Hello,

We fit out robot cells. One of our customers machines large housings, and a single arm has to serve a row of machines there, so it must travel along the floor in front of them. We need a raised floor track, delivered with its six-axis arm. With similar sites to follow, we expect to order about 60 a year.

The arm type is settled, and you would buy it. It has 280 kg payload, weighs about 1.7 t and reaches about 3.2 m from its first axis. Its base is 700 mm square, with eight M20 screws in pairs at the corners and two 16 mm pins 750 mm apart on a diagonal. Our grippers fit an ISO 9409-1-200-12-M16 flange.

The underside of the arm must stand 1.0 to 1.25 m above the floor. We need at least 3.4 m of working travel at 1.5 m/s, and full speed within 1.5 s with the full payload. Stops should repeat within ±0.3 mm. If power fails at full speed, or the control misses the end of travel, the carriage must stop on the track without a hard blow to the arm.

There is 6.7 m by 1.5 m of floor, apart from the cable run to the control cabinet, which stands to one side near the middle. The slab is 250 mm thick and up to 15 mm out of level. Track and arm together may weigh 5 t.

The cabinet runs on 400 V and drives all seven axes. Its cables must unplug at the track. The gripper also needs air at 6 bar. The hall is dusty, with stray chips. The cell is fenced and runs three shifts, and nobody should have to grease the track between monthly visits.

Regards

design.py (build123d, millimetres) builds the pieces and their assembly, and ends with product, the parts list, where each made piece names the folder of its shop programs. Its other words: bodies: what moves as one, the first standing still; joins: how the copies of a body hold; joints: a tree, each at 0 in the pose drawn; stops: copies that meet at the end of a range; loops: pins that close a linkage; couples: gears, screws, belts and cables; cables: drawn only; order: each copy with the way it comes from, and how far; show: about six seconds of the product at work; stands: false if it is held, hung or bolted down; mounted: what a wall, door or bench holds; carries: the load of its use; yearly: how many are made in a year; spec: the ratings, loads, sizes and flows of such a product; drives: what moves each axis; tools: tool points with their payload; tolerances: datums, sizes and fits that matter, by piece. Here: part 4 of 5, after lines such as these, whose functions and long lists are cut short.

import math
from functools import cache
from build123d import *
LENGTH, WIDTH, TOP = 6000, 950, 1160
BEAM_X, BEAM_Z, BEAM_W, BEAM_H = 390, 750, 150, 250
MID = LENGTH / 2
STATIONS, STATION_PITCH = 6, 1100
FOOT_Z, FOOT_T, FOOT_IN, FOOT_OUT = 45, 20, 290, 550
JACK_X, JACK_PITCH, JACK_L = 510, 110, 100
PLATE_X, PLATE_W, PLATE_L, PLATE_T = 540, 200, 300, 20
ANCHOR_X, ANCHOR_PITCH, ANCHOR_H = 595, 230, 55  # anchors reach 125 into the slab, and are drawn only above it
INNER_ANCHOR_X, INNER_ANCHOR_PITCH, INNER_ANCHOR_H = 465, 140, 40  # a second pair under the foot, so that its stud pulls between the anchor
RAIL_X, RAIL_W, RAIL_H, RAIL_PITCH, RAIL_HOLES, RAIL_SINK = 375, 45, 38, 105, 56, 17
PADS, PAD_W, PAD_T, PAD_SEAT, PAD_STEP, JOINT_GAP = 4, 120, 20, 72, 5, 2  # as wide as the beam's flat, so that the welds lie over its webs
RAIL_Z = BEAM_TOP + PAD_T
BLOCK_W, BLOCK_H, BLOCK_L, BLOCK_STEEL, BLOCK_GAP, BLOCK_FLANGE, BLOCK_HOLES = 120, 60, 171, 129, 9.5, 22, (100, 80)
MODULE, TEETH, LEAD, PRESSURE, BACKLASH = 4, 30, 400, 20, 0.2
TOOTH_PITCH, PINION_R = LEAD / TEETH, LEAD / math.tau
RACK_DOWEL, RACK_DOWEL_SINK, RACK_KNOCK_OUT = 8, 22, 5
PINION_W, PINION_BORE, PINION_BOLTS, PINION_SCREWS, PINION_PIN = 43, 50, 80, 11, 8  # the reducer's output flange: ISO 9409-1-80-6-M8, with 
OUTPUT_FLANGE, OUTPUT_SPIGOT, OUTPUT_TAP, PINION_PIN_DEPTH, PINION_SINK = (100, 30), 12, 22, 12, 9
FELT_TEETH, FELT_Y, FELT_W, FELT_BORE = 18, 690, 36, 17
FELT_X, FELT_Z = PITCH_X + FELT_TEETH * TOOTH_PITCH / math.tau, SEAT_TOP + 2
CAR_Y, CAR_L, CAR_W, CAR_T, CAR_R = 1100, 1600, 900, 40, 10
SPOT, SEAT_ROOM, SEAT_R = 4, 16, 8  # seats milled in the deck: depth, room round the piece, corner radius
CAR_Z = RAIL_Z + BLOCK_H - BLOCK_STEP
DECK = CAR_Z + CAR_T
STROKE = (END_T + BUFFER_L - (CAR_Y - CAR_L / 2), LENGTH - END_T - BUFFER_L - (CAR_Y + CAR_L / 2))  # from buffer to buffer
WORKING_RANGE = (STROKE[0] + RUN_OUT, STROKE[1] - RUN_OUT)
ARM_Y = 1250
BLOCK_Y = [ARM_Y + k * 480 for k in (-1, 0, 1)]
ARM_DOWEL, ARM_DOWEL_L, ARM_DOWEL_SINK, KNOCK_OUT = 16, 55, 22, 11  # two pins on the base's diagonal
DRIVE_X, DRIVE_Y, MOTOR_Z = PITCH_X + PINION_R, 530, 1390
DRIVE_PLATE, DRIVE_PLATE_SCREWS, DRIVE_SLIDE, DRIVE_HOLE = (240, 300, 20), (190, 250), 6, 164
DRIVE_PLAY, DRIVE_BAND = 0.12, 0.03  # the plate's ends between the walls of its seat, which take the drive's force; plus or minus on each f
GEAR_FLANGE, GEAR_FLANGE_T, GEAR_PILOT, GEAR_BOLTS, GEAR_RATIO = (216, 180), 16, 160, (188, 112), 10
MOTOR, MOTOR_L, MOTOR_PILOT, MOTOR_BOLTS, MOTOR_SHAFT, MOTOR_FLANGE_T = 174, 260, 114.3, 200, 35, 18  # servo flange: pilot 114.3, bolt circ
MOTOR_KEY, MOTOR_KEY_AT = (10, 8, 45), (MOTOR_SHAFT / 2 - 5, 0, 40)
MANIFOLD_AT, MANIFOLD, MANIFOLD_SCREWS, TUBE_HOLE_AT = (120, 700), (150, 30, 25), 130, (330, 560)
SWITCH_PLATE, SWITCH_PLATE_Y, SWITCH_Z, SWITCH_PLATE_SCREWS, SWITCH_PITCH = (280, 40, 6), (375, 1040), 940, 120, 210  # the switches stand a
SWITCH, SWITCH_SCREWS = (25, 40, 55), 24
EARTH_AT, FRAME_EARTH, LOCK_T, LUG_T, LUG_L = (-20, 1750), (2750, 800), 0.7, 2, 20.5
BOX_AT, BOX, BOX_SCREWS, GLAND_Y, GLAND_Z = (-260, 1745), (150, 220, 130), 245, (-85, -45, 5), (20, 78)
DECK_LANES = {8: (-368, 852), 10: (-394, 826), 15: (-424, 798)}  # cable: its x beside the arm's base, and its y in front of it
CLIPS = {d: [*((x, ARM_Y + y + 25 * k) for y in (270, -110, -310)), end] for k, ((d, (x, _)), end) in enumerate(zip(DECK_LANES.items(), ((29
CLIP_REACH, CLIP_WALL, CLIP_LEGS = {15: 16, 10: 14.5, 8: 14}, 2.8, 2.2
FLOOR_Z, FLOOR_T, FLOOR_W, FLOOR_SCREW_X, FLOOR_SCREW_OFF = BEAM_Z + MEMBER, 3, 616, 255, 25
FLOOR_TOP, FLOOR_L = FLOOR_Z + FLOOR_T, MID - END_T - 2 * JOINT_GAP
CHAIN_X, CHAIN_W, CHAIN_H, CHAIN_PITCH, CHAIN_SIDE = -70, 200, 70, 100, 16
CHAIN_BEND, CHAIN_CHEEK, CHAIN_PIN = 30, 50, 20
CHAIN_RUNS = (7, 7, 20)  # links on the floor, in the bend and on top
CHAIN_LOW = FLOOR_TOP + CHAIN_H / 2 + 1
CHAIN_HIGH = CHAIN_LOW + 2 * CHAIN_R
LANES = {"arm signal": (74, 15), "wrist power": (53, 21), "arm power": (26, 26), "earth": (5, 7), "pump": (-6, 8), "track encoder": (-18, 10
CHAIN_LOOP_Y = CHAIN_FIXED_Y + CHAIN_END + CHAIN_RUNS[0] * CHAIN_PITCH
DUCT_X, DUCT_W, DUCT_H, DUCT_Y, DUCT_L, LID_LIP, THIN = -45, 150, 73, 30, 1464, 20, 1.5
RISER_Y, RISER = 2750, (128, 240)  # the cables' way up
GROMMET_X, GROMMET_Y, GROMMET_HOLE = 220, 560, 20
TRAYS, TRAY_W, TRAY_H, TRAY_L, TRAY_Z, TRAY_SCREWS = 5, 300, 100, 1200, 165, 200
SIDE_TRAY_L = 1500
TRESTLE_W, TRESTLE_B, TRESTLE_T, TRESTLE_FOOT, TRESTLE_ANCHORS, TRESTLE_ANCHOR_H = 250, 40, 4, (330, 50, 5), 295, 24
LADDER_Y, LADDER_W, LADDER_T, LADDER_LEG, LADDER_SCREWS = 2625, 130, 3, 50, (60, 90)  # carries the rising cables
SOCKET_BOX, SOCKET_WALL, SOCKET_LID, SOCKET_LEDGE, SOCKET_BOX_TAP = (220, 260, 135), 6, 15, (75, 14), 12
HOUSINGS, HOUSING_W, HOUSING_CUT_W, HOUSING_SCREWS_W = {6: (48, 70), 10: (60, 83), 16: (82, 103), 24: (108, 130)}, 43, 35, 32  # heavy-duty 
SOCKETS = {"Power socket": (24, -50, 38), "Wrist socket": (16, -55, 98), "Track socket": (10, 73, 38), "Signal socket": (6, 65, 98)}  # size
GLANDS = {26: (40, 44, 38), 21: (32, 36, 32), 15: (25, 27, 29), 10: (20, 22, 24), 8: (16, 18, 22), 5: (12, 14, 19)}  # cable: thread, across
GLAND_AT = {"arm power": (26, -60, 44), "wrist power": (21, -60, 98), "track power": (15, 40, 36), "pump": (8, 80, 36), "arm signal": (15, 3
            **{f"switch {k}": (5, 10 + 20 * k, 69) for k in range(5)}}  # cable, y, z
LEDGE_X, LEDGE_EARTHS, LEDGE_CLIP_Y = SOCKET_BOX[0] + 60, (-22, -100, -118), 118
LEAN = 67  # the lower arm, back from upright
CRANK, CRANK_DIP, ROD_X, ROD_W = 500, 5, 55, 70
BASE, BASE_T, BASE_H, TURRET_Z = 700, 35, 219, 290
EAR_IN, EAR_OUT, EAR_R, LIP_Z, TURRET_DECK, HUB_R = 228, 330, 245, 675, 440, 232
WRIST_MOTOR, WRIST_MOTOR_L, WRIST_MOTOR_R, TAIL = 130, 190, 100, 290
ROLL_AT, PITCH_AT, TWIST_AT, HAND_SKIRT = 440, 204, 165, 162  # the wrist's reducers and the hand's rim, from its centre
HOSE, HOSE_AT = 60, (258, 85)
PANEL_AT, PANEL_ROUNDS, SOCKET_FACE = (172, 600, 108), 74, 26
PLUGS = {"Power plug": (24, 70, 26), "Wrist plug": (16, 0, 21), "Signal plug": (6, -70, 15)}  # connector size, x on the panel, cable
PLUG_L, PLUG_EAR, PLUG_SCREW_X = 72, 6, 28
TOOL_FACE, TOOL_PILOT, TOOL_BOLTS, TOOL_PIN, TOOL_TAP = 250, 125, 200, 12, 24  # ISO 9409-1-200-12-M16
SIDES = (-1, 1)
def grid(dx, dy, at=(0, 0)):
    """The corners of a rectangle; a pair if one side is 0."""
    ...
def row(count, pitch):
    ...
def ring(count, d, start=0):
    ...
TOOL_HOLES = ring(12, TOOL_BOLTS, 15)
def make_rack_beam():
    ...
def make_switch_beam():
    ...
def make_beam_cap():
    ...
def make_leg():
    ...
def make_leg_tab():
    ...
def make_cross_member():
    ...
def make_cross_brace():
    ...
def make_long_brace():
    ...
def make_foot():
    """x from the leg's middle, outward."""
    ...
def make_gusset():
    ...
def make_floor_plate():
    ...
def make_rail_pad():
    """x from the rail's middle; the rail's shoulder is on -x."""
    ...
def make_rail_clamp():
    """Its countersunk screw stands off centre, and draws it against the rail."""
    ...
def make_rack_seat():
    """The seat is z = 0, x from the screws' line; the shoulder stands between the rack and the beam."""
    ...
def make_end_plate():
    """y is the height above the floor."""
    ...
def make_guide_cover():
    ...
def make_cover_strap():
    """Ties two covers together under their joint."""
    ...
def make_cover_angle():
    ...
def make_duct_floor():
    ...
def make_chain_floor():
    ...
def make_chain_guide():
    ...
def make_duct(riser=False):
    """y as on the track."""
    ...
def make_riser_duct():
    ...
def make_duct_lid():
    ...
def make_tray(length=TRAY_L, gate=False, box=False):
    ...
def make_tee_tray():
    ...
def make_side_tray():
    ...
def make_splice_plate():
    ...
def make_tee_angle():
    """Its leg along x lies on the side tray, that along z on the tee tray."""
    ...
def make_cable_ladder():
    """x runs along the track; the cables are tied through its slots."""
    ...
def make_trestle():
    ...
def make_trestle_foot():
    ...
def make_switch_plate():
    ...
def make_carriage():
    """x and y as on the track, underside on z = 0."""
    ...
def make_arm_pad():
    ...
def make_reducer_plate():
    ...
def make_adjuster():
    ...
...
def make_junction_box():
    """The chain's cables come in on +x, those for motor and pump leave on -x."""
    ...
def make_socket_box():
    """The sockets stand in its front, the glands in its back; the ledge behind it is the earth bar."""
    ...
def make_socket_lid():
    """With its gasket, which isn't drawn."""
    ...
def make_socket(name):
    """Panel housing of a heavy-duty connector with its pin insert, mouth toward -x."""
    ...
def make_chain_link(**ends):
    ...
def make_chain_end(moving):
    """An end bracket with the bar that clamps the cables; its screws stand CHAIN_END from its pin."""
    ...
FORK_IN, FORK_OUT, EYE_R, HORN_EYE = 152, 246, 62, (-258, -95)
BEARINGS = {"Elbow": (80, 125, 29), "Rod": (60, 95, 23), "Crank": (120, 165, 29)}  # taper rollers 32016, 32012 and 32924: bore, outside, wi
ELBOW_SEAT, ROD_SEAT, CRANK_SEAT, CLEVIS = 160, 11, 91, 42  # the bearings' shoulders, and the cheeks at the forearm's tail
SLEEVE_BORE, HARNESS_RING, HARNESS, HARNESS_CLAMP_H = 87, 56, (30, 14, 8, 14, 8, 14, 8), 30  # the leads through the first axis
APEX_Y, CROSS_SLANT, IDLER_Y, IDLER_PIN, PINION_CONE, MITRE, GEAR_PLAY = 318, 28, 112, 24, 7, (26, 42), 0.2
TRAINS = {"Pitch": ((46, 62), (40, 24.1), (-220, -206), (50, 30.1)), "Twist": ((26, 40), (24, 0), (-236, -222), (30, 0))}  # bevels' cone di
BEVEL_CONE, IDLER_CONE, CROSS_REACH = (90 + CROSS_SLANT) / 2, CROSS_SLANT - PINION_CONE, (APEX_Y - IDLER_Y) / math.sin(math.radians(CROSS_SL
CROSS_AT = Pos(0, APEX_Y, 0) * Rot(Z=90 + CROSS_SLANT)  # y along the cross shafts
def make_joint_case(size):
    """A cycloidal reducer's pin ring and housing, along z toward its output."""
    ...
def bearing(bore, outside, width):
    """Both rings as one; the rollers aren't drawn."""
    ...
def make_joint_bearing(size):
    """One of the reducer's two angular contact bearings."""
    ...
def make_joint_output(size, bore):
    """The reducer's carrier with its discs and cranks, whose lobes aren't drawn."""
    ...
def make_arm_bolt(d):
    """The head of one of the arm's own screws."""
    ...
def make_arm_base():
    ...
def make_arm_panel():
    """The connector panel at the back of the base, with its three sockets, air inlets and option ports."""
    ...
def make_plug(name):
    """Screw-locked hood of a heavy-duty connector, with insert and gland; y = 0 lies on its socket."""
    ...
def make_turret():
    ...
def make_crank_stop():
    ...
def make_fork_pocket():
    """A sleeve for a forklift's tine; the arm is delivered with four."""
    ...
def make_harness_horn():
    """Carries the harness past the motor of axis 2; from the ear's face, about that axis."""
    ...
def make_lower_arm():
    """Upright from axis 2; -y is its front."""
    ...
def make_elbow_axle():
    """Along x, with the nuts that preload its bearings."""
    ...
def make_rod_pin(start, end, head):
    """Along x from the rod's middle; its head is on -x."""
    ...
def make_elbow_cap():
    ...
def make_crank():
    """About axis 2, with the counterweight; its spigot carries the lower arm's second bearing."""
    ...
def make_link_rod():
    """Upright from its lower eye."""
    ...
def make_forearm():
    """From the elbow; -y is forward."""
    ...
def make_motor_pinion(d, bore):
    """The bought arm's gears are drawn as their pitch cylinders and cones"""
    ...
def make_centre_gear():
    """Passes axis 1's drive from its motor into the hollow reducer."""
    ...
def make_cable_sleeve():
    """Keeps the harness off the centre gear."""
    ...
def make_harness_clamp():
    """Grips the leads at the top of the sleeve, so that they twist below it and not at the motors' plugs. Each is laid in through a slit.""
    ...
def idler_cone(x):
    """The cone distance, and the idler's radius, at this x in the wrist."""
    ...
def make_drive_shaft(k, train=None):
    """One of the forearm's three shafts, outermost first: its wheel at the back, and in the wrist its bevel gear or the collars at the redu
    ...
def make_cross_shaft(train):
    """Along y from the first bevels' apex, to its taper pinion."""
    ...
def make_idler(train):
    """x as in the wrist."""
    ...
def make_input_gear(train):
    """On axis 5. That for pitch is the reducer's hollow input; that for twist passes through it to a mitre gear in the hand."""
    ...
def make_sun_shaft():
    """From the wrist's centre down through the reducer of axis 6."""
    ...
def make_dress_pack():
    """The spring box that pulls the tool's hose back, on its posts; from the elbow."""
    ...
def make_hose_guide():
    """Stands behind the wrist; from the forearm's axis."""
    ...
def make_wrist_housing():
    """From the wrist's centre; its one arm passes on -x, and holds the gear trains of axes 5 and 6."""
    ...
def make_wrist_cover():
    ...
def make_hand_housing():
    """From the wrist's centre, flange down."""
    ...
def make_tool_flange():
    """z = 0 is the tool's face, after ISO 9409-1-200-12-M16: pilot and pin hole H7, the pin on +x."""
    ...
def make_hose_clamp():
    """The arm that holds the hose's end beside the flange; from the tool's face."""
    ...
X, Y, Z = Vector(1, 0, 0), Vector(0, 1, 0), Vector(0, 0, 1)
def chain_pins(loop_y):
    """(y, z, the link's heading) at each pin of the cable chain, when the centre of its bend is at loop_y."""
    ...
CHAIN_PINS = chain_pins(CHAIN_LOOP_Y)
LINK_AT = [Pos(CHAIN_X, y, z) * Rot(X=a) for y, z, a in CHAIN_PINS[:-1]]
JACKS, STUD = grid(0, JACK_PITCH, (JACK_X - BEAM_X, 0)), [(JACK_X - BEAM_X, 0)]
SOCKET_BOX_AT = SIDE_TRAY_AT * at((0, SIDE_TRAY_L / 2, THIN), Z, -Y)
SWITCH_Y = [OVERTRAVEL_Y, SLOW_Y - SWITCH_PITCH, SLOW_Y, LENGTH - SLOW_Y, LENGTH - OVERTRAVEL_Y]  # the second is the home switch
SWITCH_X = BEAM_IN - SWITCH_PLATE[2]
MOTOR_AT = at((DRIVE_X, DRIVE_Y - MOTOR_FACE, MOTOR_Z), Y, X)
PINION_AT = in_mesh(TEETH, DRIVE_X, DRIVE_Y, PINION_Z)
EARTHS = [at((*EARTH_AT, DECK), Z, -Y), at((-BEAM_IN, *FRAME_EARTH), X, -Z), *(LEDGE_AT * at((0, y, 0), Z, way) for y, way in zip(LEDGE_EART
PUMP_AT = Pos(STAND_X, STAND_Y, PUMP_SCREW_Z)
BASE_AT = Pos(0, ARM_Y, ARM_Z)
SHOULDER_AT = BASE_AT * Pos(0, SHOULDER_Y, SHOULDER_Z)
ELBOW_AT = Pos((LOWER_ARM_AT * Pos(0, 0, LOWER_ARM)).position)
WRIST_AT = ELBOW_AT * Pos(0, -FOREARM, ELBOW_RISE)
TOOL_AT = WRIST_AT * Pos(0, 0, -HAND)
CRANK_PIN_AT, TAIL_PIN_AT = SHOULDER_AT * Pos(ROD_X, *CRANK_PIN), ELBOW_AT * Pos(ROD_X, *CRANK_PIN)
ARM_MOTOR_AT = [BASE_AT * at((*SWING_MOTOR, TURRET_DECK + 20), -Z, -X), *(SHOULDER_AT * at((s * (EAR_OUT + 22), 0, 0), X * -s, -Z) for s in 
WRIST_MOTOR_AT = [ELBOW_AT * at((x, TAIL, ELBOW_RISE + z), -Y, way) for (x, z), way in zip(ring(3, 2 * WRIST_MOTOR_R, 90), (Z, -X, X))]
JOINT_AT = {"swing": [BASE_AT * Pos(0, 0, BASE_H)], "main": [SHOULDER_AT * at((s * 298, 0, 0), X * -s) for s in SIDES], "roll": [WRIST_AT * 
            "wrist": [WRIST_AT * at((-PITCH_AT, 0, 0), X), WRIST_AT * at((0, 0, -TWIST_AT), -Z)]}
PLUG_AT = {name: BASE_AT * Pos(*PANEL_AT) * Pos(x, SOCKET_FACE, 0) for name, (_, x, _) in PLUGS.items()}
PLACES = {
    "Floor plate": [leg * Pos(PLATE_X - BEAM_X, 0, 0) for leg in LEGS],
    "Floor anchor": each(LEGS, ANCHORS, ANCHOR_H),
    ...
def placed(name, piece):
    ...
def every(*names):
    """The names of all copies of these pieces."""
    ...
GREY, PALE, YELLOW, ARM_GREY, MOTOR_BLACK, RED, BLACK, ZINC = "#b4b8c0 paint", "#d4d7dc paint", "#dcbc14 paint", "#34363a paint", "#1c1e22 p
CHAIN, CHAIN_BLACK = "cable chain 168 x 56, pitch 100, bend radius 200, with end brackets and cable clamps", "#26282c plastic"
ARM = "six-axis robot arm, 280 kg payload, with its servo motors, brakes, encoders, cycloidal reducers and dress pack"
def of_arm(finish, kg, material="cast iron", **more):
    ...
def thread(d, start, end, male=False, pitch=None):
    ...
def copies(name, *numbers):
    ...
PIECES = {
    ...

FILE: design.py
    "Tail pin": of_arm("ground steel", 3.6, "steel"),
    "Crank": of_arm(YELLOW, 230),
    "Link rod": of_arm(YELLOW, 22),
    "Forearm": of_arm(YELLOW, 108, "aluminium"),
    "Wrist motor": of_arm(MOTOR_BLACK, 9, "steel"),
    "Wrist motor cap": of_arm(RED, 0.4, "PBT"),
    "Wrist motor rotor": of_arm("steel", 3, "steel"),
    "Dress pack": of_arm("#26282c plastic", 12, "PA6"),
    "Hose guide": of_arm(YELLOW, 1.5, "aluminium"),
    "Guide bolt": of_arm(BLACK, 0.007, "steel"),
    "Roll bolt": of_arm(BLACK, 0.007, "steel"),
    "Wrist bolt": of_arm(BLACK, 0.007, "steel"),
    "Hand bolt": of_arm(BLACK, 0.007, "steel"),
    "Wrist housing": of_arm(YELLOW, 23, "aluminium"),
    "Wrist cover": of_arm(YELLOW, 1.5, "aluminium"),
    "Pitch cross shaft": of_arm("steel", 1.8, "steel"),
    "Twist cross shaft": of_arm("steel", 1.2, "steel"),
    "Pitch idler": of_arm("steel", 1.5, "steel"),
    "Twist idler": of_arm("steel", 1.2, "steel"),
    "Pitch input gear": of_arm("steel", 1.2, "steel"),
    "Twist input gear": of_arm("steel", 2.3, "steel"),
    "Sun shaft": of_arm("steel", 2, "steel"),
    "Hand housing": of_arm(YELLOW, 23.5, "aluminium"),
    "Tool flange": of_arm(MOTOR_BLACK, 15.4, "steel", threads=[thread(16, (x, y, 0), (x, y, TOOL_TAP)) for x, y in TOOL_HOLES]),
    "Hose clamp": of_arm(MOTOR_BLACK, 2, "aluminium"),
    "Swing reducer case": of_arm(MOTOR_BLACK, 30, "steel"),
    "Swing reducer output": of_arm(BLACK, 45, "steel"),
    "Swing reducer bearing": of_arm("ground steel", 4, "bearing steel"),
    "Main reducer case": of_arm(MOTOR_BLACK, 36, "steel"),
    "Main reducer output": of_arm(BLACK, 44, "steel"),
    "Main reducer bearing": of_arm("ground steel", 4, "bearing steel"),
    "Roll reducer case": of_arm(MOTOR_BLACK, 12, "steel"),
    "Roll reducer output": of_arm(BLACK, 16, "steel"),
    "Roll reducer bearing": of_arm("ground steel", 1.5, "bearing steel"),
    "Wrist reducer case": of_arm(MOTOR_BLACK, 6, "steel"),
    "Wrist reducer output": of_arm(BLACK, 8, "steel"),
    "Wrist reducer bearing": of_arm("ground steel", 0.7, "bearing steel"),
    "Cable sleeve": of_arm(CHAIN_BLACK, 0.1, "PA6"),
    "Harness clamp": of_arm("black rubber", 0.15, "rubber"),
    "Swing pinion": of_arm("steel", 0.8, "steel"),
    "Centre gear": of_arm("steel", 14, "steel"),
    "Wrist pinion": of_arm("steel", 0.4, "steel"),
    "Roll shaft": of_arm("steel", 13, "steel"),
    "Pitch shaft": of_arm("steel", 11.5, "steel"),
    "Twist shaft": of_arm("steel", 8.3, "steel"),
}
PIECES["Foot"]["threads"] = [thread(20, (x, y, 0), (x, y, FOOT_T)) for x, y in JACKS]
PIECES["Floor plate"]["threads"] = [thread(16, (JACK_X - PLATE_X, 0, 0), (JACK_X - PLATE_X, 0, PLATE_T))]
for name, entry in PIECES.items():
    if "bought" not in entry:
        entry["folder"] = name.lower().replace(" ", "_")

CABLE_CLIPS = [f"Cable clip {d}" for d in CLIPS]
EARTH_SET = ("Earth washer", "Earth lug", "Earth screw")
BODIES = {
    "frame": [],
    "carriage": [*every("Guide block", "Carriage", "Block screw", "Arm pad", "Arm pad screw", "Arm dowel", "Reducer plate", "Reducer plate washer", "Reducer plate screw", "Adjuster", "Adjuster screw", "Mesh screw", "Mesh nut",
                        "Reducer case", "Reducer plug", "Reducer screw", "Track motor", "Track motor cap", "Motor screw", "Felt axle", "Grease fitting", "Felt washer", "Felt screw", "Pump stand", "Stand screw", "Pump tank", "Pump body", "Pump screw",
                        "Manifold", "Manifold screw", "Switch cam", "Cam screw", "Pinion guard", "Guard screw", "Junction box", "Box screw", *CABLE_CLIPS, "Clip screw", "Chain bracket", "Bracket screw", "Chain moving end", "Chain top screw", "Arm washer", "Arm screw",
                        "Arm base", "Arm panel", *PLUGS, "Plug screw", "Swing reducer case", "Swing reducer bearing"), *(f"{name}-1" for name in EARTH_SET)],
    "pinion": every("Reducer output", "Pinion", "Pinion dowel", "Pinion screw"),
    "track rotor": every("Track motor rotor", "Motor key", "Reducer input", "Hub screw"),
    "felt pinion": every("Felt pinion"),
    "turret": every("Turret", "Swing reducer output", "Cable sleeve", "Harness clamp", "Fork pocket", "Pocket bolt", "Harness horn", "Ear bolt", "Motor bolt", "Crank stop", "Arm motor", "Arm motor cap", "Main reducer case", "Main reducer bearing"),
    "lower arm": [*every("Lower arm", "Elbow cap", "Elbow bearing", "Crank bearing"), "Main reducer output-1"],
    "crank": ["Crank-1", "Crank pin-1", "Main reducer output-2"],
    "rod": every("Link rod", "Rod bearing"),
    "forearm": every("Forearm", "Elbow axle", "Tail pin", "Wrist motor", "Wrist motor cap", "Dress pack", "Hose guide", "Guide bolt", "Roll reducer case", "Roll reducer bearing"),
    "wrist": [*every("Wrist housing", "Wrist cover", "Roll bolt", "Wrist bolt", "Roll reducer output"), "Wrist reducer case-1", *copies("Wrist reducer bearing", 1, 2)],
    "hand": [*every("Hand housing", "Hand bolt"), "Wrist reducer output-1", "Wrist reducer case-2", *copies("Wrist reducer bearing", 3, 4)],
    "flange": ["Tool flange-1", "Hose clamp-1", "Wrist reducer output-2"],
    "swing rotor": ["Arm motor rotor-1", "Swing pinion-1"],
    "centre gear": ["Centre gear-1"],
    "shoulder rotor": ["Arm motor rotor-2"],
    "elbow rotor": ["Arm motor rotor-3"],
    **{f"{name} rotor": [f"Wrist motor rotor-{k}", f"Wrist pinion-{k}"] for k, name in enumerate(("roll", "pitch", "twist"), 1)},
    **{name.lower(): every(name) for name in ("Roll shaft", "Sun shaft", *(f"{train} {part}" for train in TRAINS for part in ("shaft", "cross shaft", "idler", "input gear")))},
    **{f"link {k + 1}": [f"Chain {('inner', 'outer')[k % 2]} link-{k // 2 + 1}"] for k in range(len(LINK_AT))},
}
ARM_COPIES = every(*(name for name, entry in PIECES.items() if entry.get("bought") == ARM))
BAYS = STATIONS - 1
LINKS_BENT = [round(pin[2] - before[2], 3) for before, pin in zip([(0, 0, 0), *CHAIN_PINS], CHAIN_PINS)]

# MAG welds, in a jig; the frame is stress relieved at 600 C and blasted before its seats are milled
WELDS = [
    *((f"Leg-{k}", other) for k in range(1, 2 * STATIONS + 1) for other in (f"Foot-{k}", f"Gusset-{2 * k - 1}", f"Gusset-{2 * k}", f"Leg tab-{k}", f"Cross brace-{(k - 1) % STATIONS + 1}")),
    *((f"Foot-{k}", f"Gusset-{2 * k - j}") for k in range(1, 2 * STATIONS + 1) for j in (0, 1)),
    *((f"Long brace-{s * BAYS + k}", f"Leg-{s * STATIONS + k + j}") for s in (0, 1) for k in range(1, STATIONS) for j in (0, 1)),
    *((beam, other) for s, beam in enumerate(("Rack beam-1", "Switch beam-1")) for other in (
        *(f"{name}-{s * STATIONS + k + 1}" for name in ("Leg", "Leg tab") for k in range(STATIONS)), *copies("Beam cap", s + 1, s + 3), *every("Cross member"), *(f"Rail pad-{s * PADS + k + 1}" for k in range(PADS)))),
    *(("Rack beam-1", seat) for seat in every("Rack seat")),
    *zip(every("Trestle"), every("Trestle foot")),
]

def hinge(name, on, moves, place, axis, span=None, **more):
    return {"name": name, "type": "hinge", "on": on, "moves": moves, "at": place.position, "axis": axis, **({"range": span} if span else {}), **more}


def geared(follows, drive, ratio, follower, driver):
    return {"follows": follows, "drive": drive, "ratio": ratio, "between": [follower, driver], "unit": True}


def drive(joint, fixed, moving, motor, ratio, speed=None, **more):
    """From the motor's rated and peak torque, at 85% through the gearing, and from its top speed."""
    return {"joint": joint, "by": [fixed, moving], "rated": round(0.85 * motor[0] * ratio), "peak": round(0.85 * motor[1] * ratio), "speed": speed or int(6 * MOTOR_RPM / ratio), "brake": True, **more}


def put(names, way=Z, travel=200):
    return {"put": names, "from": way, "travel": travel}


def each_way(name, travel=100, way=Z):
    """A step for each direction that the copies of a piece come from; way is in the piece's own coordinates."""
    steps = {}
    for copy, place in zip(every(name), PLACES[name]):
        steps.setdefault(tuple(round(v, 3) + 0.0 for v in (place * Pos(way)).position - place.position), []).append(copy)
    return [put(names, direction, travel) for direction, names in steps.items()]


def fit(*names, travel=120):
    return [step for name in names for step in each_way(name, travel)]


def singly(name, way=Z, travel=200):
    return [put([copy], way, travel) for copy in every(name)]


def cable(d, finish, *runs):
    """runs: a body, then its points; a point without a direction takes that from the one before it to the one after."""
    stops = [(body, *(p if len(p) == 2 else (p, None))) for body, *points in runs for p in points]
    points = [Vector(p) for _, p, _ in stops]
    ways = [Vector(way) if way else points[min(k + 1, len(stops) - 1)] - points[max(k - 1, 0)] for k, (_, _, way) in enumerate(stops)]
    return {"d": d, "finish": finish, "through": [[stop[0], p, way.normalized()] for stop, p, way in zip(stops, points, ways)]}


def near(place, x, y, z):
    return tuple((place * Pos(x, y, z)).position)


def plug(motor, size, length, encoder=False, out=70):
    """The straight way into a servo's power or encoder plug."""
    x, z = (size / 2 + 12, -length - 0.13 * size) if encoder else (size / 2 + 40, 0.2 * size - length)
    way = Vector(near(motor, 0, 0, z)) - Vector(near(motor, x, 0, z))
    return (near(motor, x + out, 0, z), way), (near(motor, x, 0, z), way)


def out_of_box(name, socket):
    """From the back of a socket, through the cable's gland, down into the side tray."""
    (d, y, z), (size, socket_y, socket_z) = GLAND_AT[name], SOCKETS[socket]
    spread = HOUSINGS[size][0] / 2 - 12
    start = socket_y + max(-spread, min(spread, (y - socket_y) / 2))
    lane = 0.3 * y - 18 if d == 5 else y + 0.45 * (z - 40)
    points = [(22, start, socket_z + (z - socket_z) / 5), *((SOCKET_BOX[0] + dx, y, z) for dx in (-30, GLANDS[d][2] + 15)), *((x, lane, d / 2 + 1) for x in (620, 1000)), (SIDE_TRAY_L - 250, lane, 14 + d / 2)]
    return [(near(SOCKET_BOX_AT, *p), X) for p in points]


def from_earth_bar(k):
    x, y, z = near(EARTHS[k], LUG_L, 0, 4)
    return [((x, y, z), X), ((-400, y, TRAY_Z + 20), X)]


def feed(name, finish, start, *on_carriage):
    """From the side tray through riser, duct and chain to the carriage."""
    lane, d = LANES[name]
    x = DUCT_X + 0.9 * (lane - 12)
    return cable(d, finish,
                 ("frame", *start, *(((x, LADDER_Y + 8 + d / 2, h), Z) for h in (480, BEAM_Z)), ((x, RISER_Y + 30, CHAIN_LOW), Y), (((x + CHAIN_X + lane) / 2, MID - 50, CHAIN_LOW), Y), ((CHAIN_X + lane, MID, CHAIN_LOW), Y)),
                 *((f"link {k}", (near(link, lane, CHAIN_PITCH / 2, 0), Vector(near(link, 0, 1, 0)) - link.position)) for k, link in list(enumerate(LINK_AT, 1))[CHAIN_RUNS[0] - 2::2]),
                 ("carriage", ((CHAIN_X + lane, CHAIN_CLAMP_Y, CHAIN_HIGH), -Y), *on_carriage))


def half_turn(start, end, way):
    """A half circle between two points that lie side by side; it sets out along way."""
    a, b = Vector(start), Vector(end)
    return (tuple((a + b) / 2 + way * (b - a).length / 2), b - a), (tuple(b), -way)


def to_arm(name, x, z, inlet, straight):
    """Out of the chain, back over the arm's connector box at x, and round into its panel."""
    back = (x, inlet[1] + straight, z)
    return (*half_turn((CHAIN_X + LANES[name][0], CHAIN_CLAMP_Y, CHAIN_HIGH), (x, CHAIN_CLAMP_Y, z), -Y), (back, Y), *half_turn(back, (inlet[0], back[1], inlet[2]), Y), (inlet, -Y))


def to_plug(name, x, plug_name):
    return to_arm(name, x, CHAIN_HIGH + 24, near(PLUG_AT[plug_name], 0, 8, 0), PLUG_L + 40)


def gland(k, outgoing):
    """Through a gland of the junction box, toward -x: to its terminals, or from them."""
    x, y, z = BOX_AT[0], BOX_AT[1] + GLAND_Y[k], DECK + GLAND_Z[not outgoing]
    return [((x + dx, y, z), -X) for dx in ((-20, -BOX[0] / 2 - 16) if outgoing else (BOX[0] / 2 + 24, 20))]


def on_deck(k):
    """From the junction box through the cable's clips: beside the arm's base, and across in front of it."""
    d, (x, y) = list(DECK_LANES.items())[k]
    r, z, (*beside, last), way_out = 4 * d, DECK + d / 2 + CLIP_WALL, CLIPS[d], gland(k, True)
    (mouth, mouth_y, _), _ = way_out[-1]
    bend = max(mouth - x, r)
    return [*way_out, ((mouth - bend, mouth_y - bend, z + 4), -Y), *(((*p, z), -Y) for p in (*beside, (x, y + r))), ((x + r, y, z), X), ((last[0] - r, y, z), X), ((last[0], y - r, z), -Y), ((*last, z), -Y)]


def up_turret(k):
    """From the arm's connector panel through the hollow first axis."""
    (x, y), side = ring(len(HARNESS), HARNESS_RING, 90)[k], 14 * (k - 3)
    return (("carriage", (near(BASE_AT, 172 + 2 * side, 600, 100), -Y), (near(BASE_AT, 118 + side, 280, 100), -Y), (near(BASE_AT, x, y, BASE_H), Z)), ("turret", (near(BASE_AT, x, y, TURRET_DECK + 20), Z)))


def switch_lead(k, *way):
    """From a switch to the signal socket."""
    return cable(5, RUBBER, ("frame", ((SWITCH_X - SWITCH[0] / 2, SWITCH_Y[k], SWITCH_Z - 32), -Z), *way, *((p, -X) for p, _ in out_of_box(f"switch {k}", "Signal socket")[::-1])))


def grease_line(k, block):
    """From the distributor under the carriage to a guide block."""
    x, z, inlet = MANIFOLD_AT[0] + row(7, 16)[k], CAR_Z - MANIFOLD[2] / 2, near(PLACES["Guide block"][block], 0, -BLOCK_L / 2 - 12, BLOCK_H - 12)
    way, side = (-1 if inlet[1] < BLOCK_Y[1] - BLOCK_L else 1), math.copysign(1, inlet[0])
    return cable(6, NYLON, ("carriage", ((x, MANIFOLD_AT[1] + 35, z), Y), ((x, MANIFOLD_AT[1] + 90, z), Y), ((side * 295, inlet[1] - way * 60 - 70 * (way > 0), z), Y if way > 0 else X * side), (inlet, Y * way)))


RUBBER, GREY_LEAD, EARTH, NYLON = "black rubber", "#8c9096 plastic", "#58a030 plastic", "#e8e4d8 plastic"
CHAIN_CLAMP_Y, BESIDE_BOX = CHAIN_PINS[-1][0] - CHAIN_PITCH, (SOCKET_BOX[1] + TRAY_W) / 4 - 1
POST = near(ELBOW_AT, -282, 150, 570)
CLAMP_AT = PLACES["Hose clamp"][0] * Pos(HOSE_AT[0], 0, HOSE_AT[1])
CLAMP_WAY = Vector(near(CLAMP_AT, 0, -1, 0)) - CLAMP_AT.position
PAST_CRANK = ([(-140, 80, 590), (-320, 50, 610)], [(50, 30, 515), (110, 70, 456), (180, 100, 456), (204, 160, 500), (262, 165, 550), (345, 60, 595)])  # on +x the leads pass under the crank
CABLES = [
    feed("arm power", RUBBER, out_of_box("arm power", "Power socket"), *to_plug("arm power", 138, "Power plug")),
    feed("wrist power", RUBBER, out_of_box("wrist power", "Wrist socket"), *to_plug("wrist power", 112, "Wrist plug")),
    feed("arm signal", RUBBER, out_of_box("arm signal", "Signal socket"), *to_plug("arm signal", 92, "Signal plug")),
    feed("track power", RUBBER, out_of_box("track power", "Track socket"), ((-104, 1650, 1288), -Z), ((-104, 1700, 1238), Y), *gland(2, False)),
    feed("track encoder", RUBBER, out_of_box("track encoder", "Signal socket"), ((-88, 1640, 1280), -Z), (-90, 1665, 1218), *gland(1, False)),
    feed("pump", RUBBER, out_of_box("pump", "Track socket"), *(((-76, 1660, z), -Z) for z in (1298, 1236)), *gland(0, False)),
    feed("earth", EARTH, from_earth_bar(2), ((-65, 1668, 1306), -Z), ((-40, 1668, 1180), -Z), (near(EARTHS[0], LUG_L, 0, 4), Y)),
    cable(7, EARTH, ("frame", *from_earth_bar(3), ((-260, RISER_Y - 40, 480), Z), (near(EARTHS[1], LUG_L, 0, 4), Z))),
    cable(7, EARTH, ("frame", *((near(SOCKET_BOX_AT, x, -BESIDE_BOX, SOCKET_LEDGE[1] + 5), X) for x in (0, SOCKET_BOX[0] - 5)), (near(EARTHS[4], LUG_L, 0, 4), X))),  # the cabinet's earth
    feed("air", "#2870c8 plastic", [*((near(SOCKET_BOX_AT, x, BESIDE_BOX, SOCKET_LEDGE[1] + 8), X) for x in (0, SOCKET_BOX[0] - 5)), (near(PLACES["Hose clip"][0], 0, 0, 5 + CLIP_WALL), X), ((-400, RISER_Y + LEDGE_CLIP_Y, TRAY_Z + 20), X)],
         (-200, 1640, 1345), (-290, 1740, 1350), (-370, 1760, 1320), (-350, 1640, 1280), (-220, 1595, 1260), (-100, 1572, 1310),  # its spare loop
         *to_arm("air", 165, CHAIN_HIGH + 14, near(PLACES["Arm panel"][0], 70, 3, PANEL_ROUNDS), 40)),
    cable(15, RUBBER, ("carriage", *on_deck(2), (45, 280, 1200), *plug(MOTOR_AT, MOTOR, MOTOR_L, out=50))),
    cable(10, RUBBER, ("carriage", *on_deck(1), (75, 240, 1210), *plug(MOTOR_AT, MOTOR, MOTOR_L, True))),
    cable(8, RUBBER, ("carriage", *on_deck(0), (305, 450, DECK + 12), (near(PUMP_AT, 50, -55, -160), Z))),
    *(switch_lead(k, (SWITCH_X - 60, SWITCH_Y[k] + math.copysign(30, GROMMET_Y - SWITCH_Y[k]), FLOOR_TOP + 25), *(((DUCT_X + DUCT_W / 2 + dx, GROMMET_Y + y, FLOOR_TOP + DUCT_H / 2 + z), -X) for dx in (30, -10)),
                  *(((DUCT_X + 10 * k, y, FLOOR_TOP + 16), Y) for y in (GROMMET_Y + 120, RISER_Y - 90)), ((DUCT_X + 10 * k, RISER_Y - 60, FLOOR_Z - 25), -Z), (DUCT_X + 10 * k, RISER_Y, 360)) for k, (y, z) in enumerate(ring(3, 7, 210))),
    *(switch_lead(k, (SWITCH_X - 40, SWITCH_Y[k] - 60 * s, FLOOR_TOP + 40), *(((GROMMET_X, LENGTH - GROMMET_Y + 3 * s, z), -Z) for z in (FLOOR_TOP + 8, BEAM_Z)), *(((100 + 4 * s, y, TRAY_Z + 10), -Y) for y in (LENGTH - 2 * GROMMET_Y, MID)),
                  ((-100, RISER_Y + 4 * s, TRAY_Z + 24), -X)) for k, s in zip((3, 4), SIDES)),
    cable(6, NYLON, ("carriage", (near(PUMP_AT, 50, 55, -160), -Z), *(((*TUBE_HOLE_AT, z), -Z) for z in (DECK + 5, CAR_Z)), (300, 630, CAR_Z - 30), ((230, 642, CAR_Z - 20), -X), ((MANIFOLD_AT[0] + 48, MANIFOLD_AT[1] - 29, CAR_Z - MANIFOLD[2] / 2), Y))),
    *(grease_line(k, block) for k, block in zip((1, 2, 3, 6, 5, 4), range(6))),
    cable(6, NYLON, ("carriage", ((MANIFOLD_AT[0] + row(7, 16)[0], MANIFOLD_AT[1] + 35, CAR_Z - MANIFOLD[2] / 2), Y), ((0, MANIFOLD_AT[1] + 75, CAR_Z - 20), -X), (near(PLACES["Grease fitting"][0], 0, 0, 19), -X))),
    *(cable(d, RUBBER, *up_turret(first + encoder), ("turret", *(near(BASE_AT, x, y - 20 * encoder, z) for x, y, z in way), *plug(motor, MOTOR, MOTOR_L, encoder, 15)))
      for motor, first, way in zip(ARM_MOTOR_AT, (1, 3, 5), ([(-150, 85, 620), (-290, 140, 700)], *([*over, (s * 350, -200, 630), (s * 390, -380, 690), (s * 520, -400, 680)] for s, over in zip(SIDES, PAST_CRANK)))) for encoder, d in enumerate((14, 8))),
    cable(30, GREY_LEAD, *up_turret(0), ("turret", *(near(BASE_AT, *p) for p in ((-35, 55, 545), (-130, 95, 570), (-320, 65, 555), (-395, -5, 530), (-420, -200, 520), (-520, -560, 630), (-530, -640, 770), (-565, -590, 930))),
                                       *((near(PLACES["Harness horn"][0], *HORN_EYE, z), Z) for z in (165, 235)), (-480, 1050, 2280)),
          ("lower arm", (-350, 1480, 2360), (-400, 1840, 2470)), ("forearm", (-430, 2140, 2650), (-420, 2150, 2900), ((POST[0] - 38, POST[1], POST[2] - 40), X))),
    *(cable(d, RUBBER, ("forearm", ((POST[0], POST[1] + 45, POST[2] - 25 - 25 * k - 12 * encoder), Y), *(near(ELBOW_AT, x, y + 30 * encoder, z) for x, y, z in way), *plug(motor, WRIST_MOTOR, WRIST_MOTOR_L, encoder, 10)))
      for k, (motor, way) in enumerate(zip(WRIST_MOTOR_AT, ([(-110, 420, 540)], [(-270, 420, 300)], [(-150, 560, 480), (130, 590, 400), (235, 490, 270)]))) for encoder, d in enumerate((10, 7))),
    cable(30, GREY_LEAD, ("forearm", (POST, Z), (-230, 1900, 3150), (-160, 1600, 3150), (-170, 1420, 3000), (-160, 1560, 2870), (-130, 1800, 2900), ((-30, 1890, 3040), Y))),
    # The tool's hose arches over its guide and hangs beside the wrist in a loop of 1800, so that it bends on three diameters or more as the wrist turns
    cable(HOSE, RUBBER, ("forearm", (near(ELBOW_AT, 0, -880, 570), -Y), (-15, 880, 3005), (-60, 705, 3050), (-40, 555, 3055), (55, 445, 3010), (185, 430, 2935)),
          ("wrist", (285, 510, 2850), (300, 635, 2740), (260, 680, 2615), (190, 640, 2505), (135, 525, 2445)), ("flange", (135, 375, 2450), *((near(CLAMP_AT, 0, y, 0), CLAMP_WAY) for y in (45, -25)))),
    *(cable(d, finish, ("flange", (near(CLAMP_AT, x, -25, 0), CLAMP_WAY), *(near(CLAMP_AT, x + 20, y, z * drop) for y, z in ((-150, -0.3), (-130, -0.8), (20, -1), (140, -0.65))), (near(CLAMP_AT, x, 45, -HOSE_AT[1]), Z)))
      for d, finish, x, drop in ((16, GREY_LEAD, -14, 430), (12, GREY_LEAD, 4, 350), (6, EARTH, 18, 390))),  # the tool's leads, tied up until a tool is fitted
]


def travel(links, seconds, before, after):
    count, steps = round(2 * links), []
    for i in range(1, count + 1):
        f = i / count
        pins = chain_pins(CHAIN_LOOP_Y + links * f * CHAIN_PITCH)
        turns = [now[2] - drawn[2] for now, drawn in zip(pins, CHAIN_PINS)]
        move = {"track": pins[-1][0] - CHAIN_PINS[-1][0], **{f"axis {k}": a + (b - a) * f for k, (a, b) in enumerate(zip(before, after), 1)}}
        move |= {f"link {k + 1}": turns[k] - turns[k - 1] for k in range(CHAIN_RUNS[0], sum(CHAIN_RUNS))}
        steps.append({"move": {joint: round(v, 3) for joint, v in move.items()}, "seconds": seconds / count, "steady": True})
    return steps


def reach(pose, seconds):
    return {"move": {f"axis {k}": v for k, v in enumerate(pose, 1)}, "seconds": seconds}


RAISED, PICK, CARRY, OFFER, PLACE = (0, 45, -55, 0, 0, 0), (-90, 105, -65, 0, -40, 90), (-90, 60, -55, 0, -5, 90), (-60, 75, -70, 90, -70, 180), (-60, 100, -80, 90, -70, 180)
SHOW = [reach(RAISED, 0.9), reach(PICK, 1.2), reach(CARRY, 0.8), *travel(18.5, 3.0, CARRY, OFFER), reach(PLACE, 0.5)]

MAIN_MOTOR, SMALL_MOTOR, MOTOR_RPM = (30, 100), (12, 35), 4000  # N m at standstill and peak; the track and axes 1 to 3 have the same motor
SWING_SPUR, WRIST_SPUR, WRIST_REDUCER = 5, 2.3, {"Pitch": 41, "Twist": 21}
PINION_STEP = math.sin(math.radians(IDLER_CONE)) / math.sin(math.radians(PINION_CONE))
IDLER_STEP = {train: 1 / (IDLER_Y / idler_cone(sum(faces) / 2)[1] - 1) for train, (_, _, faces, _) in TRAINS.items()}  # turns of the input gear to one of the idler
RATIOS = {"swing": 215, "shoulder": 300, "elbow": 270, "roll": 190, **{train.lower(): WRIST_SPUR * PINION_STEP / IDLER_STEP[train] * WRIST_REDUCER[train] for train in TRAINS}}  # from motor to axis

if __name__ == "__main__":
    assembly = Compound(children=[
        *placed("Floor plate", make_floor_plate()),  # Floor plate
        *placed("Floor anchor", pin(16, -ANCHOR_H, 0, 1)),  # Floor anchor
        *placed("Inner anchor", pin(16, -INNER_ANCHOR_H, 0, 1)),  # Inner anchor
        *placed("Anchor washer", washer(16)),  # Anchor washer
        *placed("Anchor nut", nut(16)),  # Anchor nut
        *placed("Foot", make_foot()),  # Foot
        *placed("Leg", make_leg()),  # Leg
        *placed("Gusset", make_gusset()),  # Gusset
        *placed("Leg tab", make_leg_tab()),  # Leg tab
        *placed("Cross brace", make_cross_brace()),  # Cross brace
        *placed("Long brace", make_long_brace()),  # Long brace
        *placed("Rack beam", make_rack_beam()),  # Rack beam
        *placed("Switch beam", make_switch_beam()),  # Switch beam
        *placed("Beam cap", make_beam_cap()),  # Beam cap
        *placed("Cross member", make_cross_member()),  # Cross member
        *placed("Rail pad", make_rail_pad()),  # Rail pad
        *placed("Rack seat", make_rack_seat()),  # Rack seat
        *placed("Levelling screw", hex_screw(20, JACK_L)),  # Levelling screw
        *placed("Levelling nut", nut(20)),  # Levelling nut
        *placed("Foot stud", pin(16, -120, 0, 0.6)),  # Foot stud
        *placed("Foot washer", washer(16)),  # Foot washer
        *placed("Foot nut", nut(16)),  # Foot nut
        *placed("Rail", make_rail()),  # Rail
        *placed("Rail screw", cap_screw(12, 40)),  # Rail screw
        *placed("Rail cap", make_rail_cap()),  # Rail cap
        *placed("Rail clamp", make_rail_clamp()),  # Rail clamp
        *placed("Clamp screw", make_clamp_screw()),  # Clamp screw
        *placed("Rack", make_rack()),  # Rack
        *placed("Rack screw", cap_screw(10, 45)),  # Rack screw
        *placed("Rack dowel", pin(RACK_DOWEL, 0, 50, 0.8)),  # Rack dowel
        *placed("End plate", make_end_plate()),  # End plate
        *placed("End washer", washer(20)),  # End washer
        *placed("End screw", cap_screw(20, 45)),  # End screw
        *placed("Buffer", make_buffer()),  # Buffer
        *placed("Buffer washer", washer(12)),  # Buffer washer
        *placed("Buffer nut", nut(12)),  # Buffer nut
        *placed("Cover angle", make_cover_angle()),  # Cover angle
        *placed("Angle screw", cap_screw(5, 20)),  # Angle screw
        *placed("Guide cover", make_guide_cover()),  # Guide cover
        *placed("Cover screw", button_screw(6, 10)),  # Cover screw
        *placed("Cover top screw", button_screw(5, 8)),  # Cover top screw
        *placed("Cover strap", make_cover_strap()),  # Cover strap
        *placed("Strap screw", button_screw(5, 8)),  # Strap screw
        *placed("Duct floor", make_duct_floor()),  # Duct floor
        *placed("Chain floor", make_chain_floor()),  # Chain floor
        *placed("Floor screw", button_screw(6, 10)),  # Floor screw
        *placed("Floor grommet", make_grommet(FLOOR_T)),  # Floor grommet
        *placed("Duct grommet", make_grommet(THIN)),  # Duct grommet
        *placed("Chain guide", make_chain_guide()),  # Chain guide
        *placed("Guide screw", button_screw(6, 12)),  # Guide screw
        *placed("Duct", make_duct()),  # Duct
        *placed("Riser duct", make_riser_duct()),  # Riser duct
        *placed("Duct screw", button_screw(6, 12)),  # Duct screw
        *placed("Duct lid", make_duct_lid()),  # Duct lid
        *placed("Lid screw", make_lid_screw()),  # Lid screw
        *placed("Trestle foot", make_trestle_foot()),  # Trestle foot
        *placed("Trestle", make_trestle()),  # Trestle
        *placed("Trestle anchor", pin(8, -TRESTLE_ANCHOR_H, 0, 0.6)),  # Trestle anchor
        *placed("Trestle washer", washer(8)),  # Trestle washer
        *placed("Trestle nut", nut(8)),  # Trestle nut
        *placed("Tray", make_tray()),  # Tray
        *placed("Tee tray", make_tee_tray()),  # Tee tray
        *placed("Side tray", make_side_tray()),  # Side tray
        *placed("Tray screw", button_screw(6, 12)),  # Tray screw
        *placed("Tray nut", nut(6)),  # Tray nut
        *placed("Splice plate", make_splice_plate()),  # Splice plate
        *placed("Splice screw", button_screw(6, 12)),  # Splice screw
        *placed("Splice nut", nut(6)),  # Splice nut
        *placed("Tee angle", make_tee_angle()),  # Tee angle
        *placed("Cable ladder", make_cable_ladder()),  # Cable ladder
        *placed("Ladder screw", button_screw(6, 12)),  # Ladder screw
        *placed("Ladder nut", nut(6)),  # Ladder nut
        *placed("Ladder head screw", button_screw(6, 16)),  # Ladder head screw
        *placed("Ladder head nut", nut(6)),  # Ladder head nut
        *placed("Socket box", make_socket_box()),  # Socket box
        *placed("Socket box screw", button_screw(6, 12)),  # Socket box screw
        *placed("Socket lid", make_socket_lid()),  # Socket lid
        *placed("Socket lid screw", cap_screw(6, 30)),  # Socket lid screw
        *placed("Hose clip", make_p_clip(10)),  # Hose clip
        *placed("Hose clip screw", cap_screw(6, 12)),  # Hose clip screw
        *placed("Power socket", make_socket("Power socket")),  # Power socket
        *placed("Wrist socket", make_socket("Wrist socket")),  # Wrist socket
        *placed("Track socket", make_socket("Track socket")),  # Track socket
        *placed("Signal socket", make_socket("Signal socket")),  # Signal socket
        *placed("Socket screw", cap_screw(4, 12)),  # Socket screw
        *placed("Gland 26", make_gland(26)),  # Gland 26
        *placed("Gland 21", make_gland(21)),  # Gland 21
        *placed("Gland 15", make_gland(15)),  # Gland 15
        *placed("Gland 10", make_gland(10)),  # Gland 10
        *placed("Gland 8", make_gland(8)),  # Gland 8
        *placed("Gland 5", make_gland(5)),  # Gland 5
        *placed("Switch plate", make_switch_plate()),  # Switch plate
        *placed("Switch plate screw", cap_screw(6, 12)),  # Switch plate screw
        *placed("Switch", make_switch()),  # Switch
        *placed("Switch screw", cap_screw(5, 30)),  # Switch screw
        *placed("Chain inner link", make_chain_link(pins=(0, CHAIN_PITCH))),  # Chain inner link
        *placed("Chain outer link", make_chain_link(eyes=(0, CHAIN_PITCH))),  # Chain outer link
        *placed("Chain fixed end", make_chain_end(False)),  # Chain fixed end
        *placed("Chain moving end", make_chain_end(True)),  # Chain moving end
        *placed("Chain floor screw", cap_screw(6, 20)),  # Chain floor screw
        *placed("Guide block", make_guide_block()),  # Guide block
        *placed("Carriage", make_carriage()),  # Carriage
        *placed("Block screw", cap_screw(12, 40)),  # Block screw
        *placed("Arm pad", make_arm_pad()),  # Arm pad
        *placed("Arm pad screw", cap_screw(8, 20)),  # Arm pad screw
        *placed("Arm dowel", pin(ARM_DOWEL, 0, ARM_DOWEL_L, 1.6)),  # Arm dowel
        *placed("Reducer plate", make_reducer_plate()),  # Reducer plate
        *placed("Reducer plate washer", washer(12)),  # Reducer plate washer
        *placed("Reducer plate screw", cap_screw(12, 40)),  # Reducer plate screw
        *placed("Adjuster", make_adjuster()),  # Adjuster
        *placed("Adjuster screw", cap_screw(10, 45)),  # Adjuster screw
        *placed("Mesh screw", hex_screw(10, 60)),  # Mesh screw
        *placed("Mesh nut", nut(10)),  # Mesh nut
        *placed("Reducer case", make_reducer_case()),  # Reducer case
        *placed("Reducer output", make_reducer_output()),  # Reducer output
        *placed("Reducer input", make_reducer_input()),  # Reducer input
        *placed("Hub screw", cap_screw(8, 30)),  # Hub screw
        *placed("Reducer plug", make_reducer_plug()),  # Reducer plug
        *placed("Reducer screw", cap_screw(12, 35)),  # Reducer screw
        *placed("Pinion", make_pinion()),  # Pinion
        *placed("Pinion dowel", pin(PINION_PIN, 0, 2 * PINION_PIN_DEPTH, 0.8)),  # Pinion dowel
        *placed("Pinion screw", cap_screw(8, 50)),  # Pinion screw
        *placed("Track motor", servo_case(MOTOR, MOTOR_L, MOTOR_PILOT, MOTOR_BOLTS, MOTOR_SHAFT, grooves=True)),  # Track motor
        *placed("Track motor cap", servo_cap(MOTOR)),  # Track motor cap
        *placed("Track motor rotor", servo_rotor(MOTOR, MOTOR_L, MOTOR_SHAFT, 70, keyed=True)),  # Track motor rotor
        *placed("Motor key", make_key(*MOTOR_KEY)),  # Motor key
        *placed("Motor screw", cap_screw(12, 40)),  # Motor screw
        *placed("Felt axle", make_felt_axle()),  # Felt axle
        *placed("Grease fitting", make_grease_fitting()),  # Grease fitting
        *placed("Felt pinion", make_felt_pinion()),  # Felt pinion
        *placed("Felt washer", make_large_washer()),  # Felt washer
        *placed("Felt screw", cap_screw(6, 12)),  # Felt screw
        *placed("Pump stand", make_pump_stand()),  # Pump stand
        *placed("Stand screw", cap_screw(8, 20)),  # Stand screw
        *placed("Pump tank", make_pump_tank()),  # Pump tank
        *placed("Pump body", make_pump_body()),  # Pump body
        *placed("Pump screw", cap_screw(8, 25)),  # Pump screw
        *placed("Manifold", make_manifold()),  # Manifold
        *placed("Manifold screw", cap_screw(6, 35)),  # Manifold screw
        *placed("Earth washer", make_earth_washer()),  # Earth washer
        *placed("Earth lug", make_earth_lug()),  # Earth lug
        *placed("Earth screw", cap_screw(6, 12)),  # Earth screw
        *placed("Switch cam", make_switch_cam()),  # Switch cam
        *placed("Cam screw", cap_screw(6, 12)),  # Cam screw
        *placed("Pinion guard", make_pinion_guard()),  # Pinion guard
        *placed("Guard screw", cap_screw(6, 12)),  # Guard screw
        *placed("Junction box", make_junction_box()),  # Junction box
        *placed("Box screw", cap_screw(6, 16)),  # Box screw
        *placed("Cable clip 15", make_p_clip(15)),  # Cable clip 15
        *placed("Cable clip 10", make_p_clip(10)),  # Cable clip 10
        *placed("Cable clip 8", make_p_clip(8)),  # Cable clip 8
        *placed("Clip screw", cap_screw(6, 12)),  # Clip screw
        *placed("Chain bracket", make_chain_bracket()),  # Chain bracket
        *placed("Bracket screw", cap_screw(8, 20)),  # Bracket screw
        *placed("Chain top screw", cap_screw(6, 16)),  # Chain top screw
        *placed("Arm washer", washer(20)),  # Arm washer
        *placed("Arm screw", cap_screw(20, 80)),  # Arm screw
        *placed("Arm base", make_arm_base()),  # Arm base
        *placed("Arm panel", make_arm_panel()),  # Arm panel
        *placed("Power plug", make_plug("Power plug")),  # Power plug
        *placed("Wrist plug", make_plug("Wrist plug")),  # Wrist plug
        *placed("Signal plug", make_plug("Signal plug")),  # Signal plug
        *placed("Plug screw", cap_screw(6, 20)),  # Plug screw
        *placed("Turret", make_turret()),  # Turret
        *placed("Fork pocket", make_fork_pocket()),  # Fork pocket
        *placed("Harness horn", make_harness_horn()),  # Harness horn
        *placed("Ear bolt", make_arm_bolt(16)),  # Ear bolt
        *placed("Motor bolt", make_arm_bolt(12)),  # Motor bolt

        *placed("Pocket bolt", make_arm_bolt(10)),  # Pocket bolt
        *placed("Crank stop", make_crank_stop()),  # Crank stop
        *placed("Arm motor", servo_case(MOTOR, MOTOR_L, MOTOR_PILOT, MOTOR_BOLTS, MOTOR_SHAFT, grooves=True)),  # Arm motor
        *placed("Arm motor cap", servo_cap(MOTOR)),  # Arm motor cap
        *placed("Arm motor rotor", servo_rotor(MOTOR, MOTOR_L, MOTOR_SHAFT, 130)),  # Arm motor rotor
        *placed("Lower arm", make_lower_arm()),  # Lower arm
        *placed("Elbow cap", make_elbow_cap()),  # Elbow cap
        *placed("Elbow axle", make_elbow_axle()),  # Elbow axle
        *placed("Elbow bearing", bearing(*BEARINGS["Elbow"])),  # Elbow bearing
        *placed("Crank bearing", bearing(*BEARINGS["Crank"])),  # Crank bearing
        *placed("Rod bearing", bearing(*BEARINGS["Rod"])),  # Rod bearing
        *placed("Crank pin", make_rod_pin(-ROD_W / 2 - 0.1, 180 - ROD_X, 12)),  # Crank pin
        *placed("Tail pin", make_rod_pin(-ROD_W / 2 - CLEVIS, ROD_W / 2 + CLEVIS, 5)),  # Tail pin
        *placed("Crank", make_crank()),  # Crank
        *placed("Link rod", make_link_rod()),  # Link rod
        *placed("Forearm", make_forearm()),  # Forearm
        *placed("Wrist motor", servo_case(WRIST_MOTOR, WRIST_MOTOR_L, 80, 145, 24)),  # Wrist motor
        *placed("Wrist motor cap", servo_cap(WRIST_MOTOR)),  # Wrist motor cap
        *placed("Wrist motor rotor", servo_rotor(WRIST_MOTOR, WRIST_MOTOR_L, 24, 115)),  # Wrist motor rotor
        *placed("Dress pack", make_dress_pack()),  # Dress pack
        *placed("Hose guide", make_hose_guide()),  # Hose guide
        *placed("Guide bolt", make_arm_bolt(8)),  # Guide bolt
        *placed("Roll bolt", make_arm_bolt(8)),  # Roll bolt
        *placed("Wrist bolt", make_arm_bolt(8)),  # Wrist bolt
        *placed("Hand bolt", make_arm_bolt(8)),  # Hand bolt
        *placed("Wrist housing", make_wrist_housing()),  # Wrist housing
        *placed("Wrist cover", make_wrist_cover()),  # Wrist cover
        *placed("Pitch cross shaft", make_cross_shaft("Pitch")),  # Pitch cross shaft
        *placed("Twist cross shaft", make_cross_shaft("Twist")),  # Twist cross shaft
        *placed("Pitch idler", make_idler("Pitch")),  # Pitch idler
        *placed("Twist idler", make_idler("Twist")),  # Twist idler
        *placed("Pitch input gear", make_input_gear("Pitch")),  # Pitch input gear
        *placed("Twist input gear", make_input_gear("Twist")),  # Twist input gear
        *placed("Sun shaft", make_sun_shaft()),  # Sun shaft
        *placed("Hand housing", make_hand_housing()),  # Hand housing
        *placed("Tool flange", make_tool_flange()),  # Tool flange
        *placed("Hose clamp", make_hose_clamp()),  # Hose clamp
        *placed("Swing reducer case", make_joint_case("swing")),  # Swing reducer case
        *placed("Swing reducer output", make_joint_output("swing", 152)),  # Swing reducer output
        *placed("Swing reducer bearing", make_joint_bearing("swing")),  # Swing reducer bearing
        *placed("Main reducer case", make_joint_case("main")),  # Main reducer case
        *placed("Main reducer output", make_joint_output("main", 37)),  # Main reducer output
        *placed("Main reducer bearing", make_joint_bearing("main")),  # Main reducer bearing
        *placed("Roll reducer case", make_joint_case("roll")),  # Roll reducer case
        *placed("Roll reducer output", make_joint_output("roll", 78)),  # Roll reducer output
        *placed("Roll reducer bearing", make_joint_bearing("roll")),  # Roll reducer bearing
        *placed("Wrist reducer case", make_joint_case("wrist")),  # Wrist reducer case
        *placed("Wrist reducer output", make_joint_output("wrist", TRAINS["Pitch"][3][0] + 0.1)),  # Wrist reducer output
        *placed("Wrist reducer bearing", make_joint_bearing("wrist")),  # Wrist reducer bearing
        *placed("Cable sleeve", make_cable_sleeve()),  # Cable sleeve
        *placed("Harness clamp", make_harness_clamp()),  # Harness clamp
        *placed("Swing pinion", make_motor_pinion(80, MOTOR_SHAFT)),  # Swing pinion
        *placed("Centre gear", make_centre_gear()),  # Centre gear
        *placed("Wrist pinion", make_motor_pinion(60, 24)),  # Wrist pinion
        *placed("Roll shaft", make_drive_shaft(0)),  # Roll shaft
        *placed("Pitch shaft", make_drive_shaft(1, "Pitch")),  # Pitch shaft
        *placed("Twist shaft", make_drive_shaft(2, "Twist")),  # Twist shaft
    ])

product = {
    "name": "Raised floor track with a six-axis robot arm",
    "yearly": 60,
    "pieces": PIECES,
    "bodies": BODIES,
    "tolerances": {
        "Carriage": {"features": [{"at": [x, y, CAR_T - SPOT / 2], "place": DRIVE_BAND} for x, y in grid(0, DRIVE_PLATE[1], (DRIVE_X, DRIVE_Y))]},
        "Reducer plate": {"features": [*({"at": [x, y, SPOT / 2], "place": DRIVE_BAND} for x, y in grid(0, DRIVE_PLATE[1] - DRIVE_PLAY)), {"at": [GEAR_BOLTS[0] / 2, 0, DRIVE_PLATE[2]], "place": DRIVE_BAND}]},
    },
    "joins": [*([a, b, "weld"] for a, b in WELDS), ["Reducer input-1", "Track motor rotor-1", "clamp"], ["Pinion dowel-1", "Reducer output-1", "press"],
              ["Floor grommet-1", "Chain floor-1", "snap"], ["Duct grommet-1", "Duct-1", "snap"],
              *([cap, f"Rail-{k // RAIL_HOLES + 1}", "press"] for k, cap in enumerate(every("Rail cap"))), *([dowel, "Carriage-1", "press"] for dowel in every("Arm dowel")),
              *([dowel, f"Rack seat-{k // 2 + 1}", "press"] for k, dowel in enumerate(every("Rack dowel")))],
    "joints": [
        {"name": "track", "type": "slide", "on": "frame", "moves": "carriage", "at": [0, ARM_Y, RAIL_Z + BLOCK_H], "axis": Y, "range": WORKING_RANGE},
        hinge("pinion", "carriage", "pinion", PINION_AT, Z),
        hinge("track rotor", "carriage", "track rotor", MOTOR_AT, Y),
        hinge("felt pinion", "carriage", "felt pinion", Pos(FELT_X, FELT_Y, FELT_Z + FELT_W / 2), Z),
        hinge("axis 1", "carriage", "turret", JOINT_AT["swing"][0], Z, [-185, 185]),
        hinge("axis 2", "turret", "lower arm", SHOULDER_AT, X, [LEAN - 75, LEAN + 76]),
        # Axis 3's motor turns the crank, whose angle is the sum of axes 2 and 3. The controller keeps all three ranges at once (the interlock of axes 2 and 3):
        # the elbow has its whole range once axis 2 is past 95, and 27 degrees of it as drawn. A rubber stop on the turret stands 2 degrees beyond the crank's limit.
        hinge("axis 3", "lower arm", "forearm", ELBOW_AT, X, [-120, 2], after={"axis 1": -90, "axis 2": LEAN + 33}),
        hinge("crank", "turret", "crank", SHOULDER_AT, X, [-25, 145]),
        hinge("rod", "crank", "rod", CRANK_PIN_AT, X),
        # The controller holds axes 4 and 6 to little more than half a turn each way, for the sake of the gripper's hose
        hinge("axis 4", "forearm", "wrist", JOINT_AT["roll"][0], Y, [-185, 185]),
        hinge("axis 5", "wrist", "hand", WRIST_AT, X, [-215, 35]),
        hinge("axis 6", "hand", "flange", TOOL_AT, Z, [-185, 185]),
        hinge("swing rotor", "turret", "swing rotor", ARM_MOTOR_AT[0], Z),
        hinge("centre gear", "turret", "centre gear", BASE_AT * Pos(0, 0, TURRET_Z), Z),
        hinge("shoulder rotor", "turret", "shoulder rotor", ARM_MOTOR_AT[1], X),
        hinge("elbow rotor", "turret", "elbow rotor", ARM_MOTOR_AT[2], X),
        *(hinge(f"{name} rotor", "forearm", f"{name} rotor", motor, Y) for name, motor in zip(("roll", "pitch", "twist"), WRIST_MOTOR_AT)),
        hinge("roll shaft", "forearm", "roll shaft", JOINT_AT["roll"][0], Y),
        # The trains of axes 5 and 6 are reckoned from the wrist; their motors also turn with axis 4, and that of axis 6 with axis 5
        *(hinge(f"{train.lower()} {part}", "wrist", f"{train.lower()} {part}", WRIST_AT * place, axis) for train in TRAINS for part, place, axis in (
            ("shaft", Pos(0, ROLL_AT, 0), Y), ("cross shaft", CROSS_AT * Pos(0, 150, 0), Vector(near(CROSS_AT, 0, 1, 0)) - CROSS_AT.position), ("idler", Pos(sum(TRAINS[train][2]) / 2, IDLER_Y, 0), X), ("input gear", Pos(30 - PITCH_AT, 0, 0), X))),
        hinge("sun shaft", "hand", "sun shaft", JOINT_AT["wrist"][1], Z),
        *(hinge(f"link {k}", f"link {k - 1}" if k > 1 else "frame", f"link {k}", link, X, [-0.5 - bent, CHAIN_BEND - bent], limp=True) for k, (link, bent) in enumerate(zip(LINK_AT, LINKS_BENT), 1)),
    ],
    # At each end the cam first covers the slow-down switch. For as long as it is covered, the cabinet's two-channel monitor holds travel toward that end to a ramp from 1.5 to 0.3 m/s,
    # and then to 0.3 m/s; if power or drive fails, the spring brake alone stops the carriage short of the buffers. Next comes the software limit, and 10 beyond it the overtravel
    # switch, which is set on its plate's slots and stops the drive at peak torque. The buffers stand at the end of the run-out, outside the working range.
    "stops": [{"joint": "track", "at": STROKE[0], "between": ["Carriage-1", "Buffer-1"]}, {"joint": "track", "at": STROKE[1], "between": ["Carriage-1", "Buffer-3"]}],
    "loops": [{"between": ["rod", "forearm"], "at": TAIL_PIN_AT.position, "axis": X}, {"between": [f"link {sum(CHAIN_RUNS)}", "carriage"], "at": PLACES["Chain moving end"][0].position, "axis": X}],
    "couples": [
        geared("pinion", "track", 360 / LEAD, "Pinion-1", "Rack-1"),
        geared("felt pinion", "track", 360 / (FELT_TEETH * TOOTH_PITCH), "Felt pinion-1", "Rack-1"),
        geared("track rotor", "pinion", GEAR_RATIO, "Reducer input-1", "Reducer output-1"),
        geared("centre gear", "axis 1", RATIOS["swing"] / SWING_SPUR, "Centre gear-1", "Swing reducer output-1"),
        geared("swing rotor", "centre gear", -SWING_SPUR, "Swing pinion-1", "Centre gear-1"),
        geared("shoulder rotor", "axis 2", RATIOS["shoulder"], "Arm motor rotor-2", "Main reducer output-1"),
        geared("elbow rotor", "crank", RATIOS["elbow"], "Arm motor rotor-3", "Main reducer output-2"),
        geared("roll shaft", "axis 4", RATIOS["roll"] / WRIST_SPUR, "Roll shaft-1", "Roll reducer output-1"),
        geared("roll rotor", "roll shaft", -WRIST_SPUR, "Wrist pinion-1", "Roll shaft-1"),
        geared("pitch input gear", "axis 5", WRIST_REDUCER["Pitch"], "Pitch input gear-1", "Wrist reducer output-1"),
        geared("sun shaft", "axis 6", WRIST_REDUCER["Twist"], "Sun shaft-1", "Wrist reducer output-2"),
        geared("twist input gear", "sun shaft", -1, "Twist input gear-1", "Sun shaft-1"),
        *(couple for k, train in enumerate(TRAINS, 2) for name in [train.lower()] for couple in (
            geared(f"{name} idler", f"{name} input gear", -1 / IDLER_STEP[train], f"{train} idler-1", f"{train} input gear-1"),
            geared(f"{name} cross shaft", f"{name} idler", PINION_STEP, f"{train} cross shaft-1", f"{train} idler-1"),
            geared(f"{name} shaft", f"{name} cross shaft", -1, f"{train} shaft-1", f"{train} cross shaft-1"),
            geared(f"{name} rotor", f"{name} shaft", -WRIST_SPUR, f"Wrist pinion-{k}", f"{train} shaft-1"))),
    ],
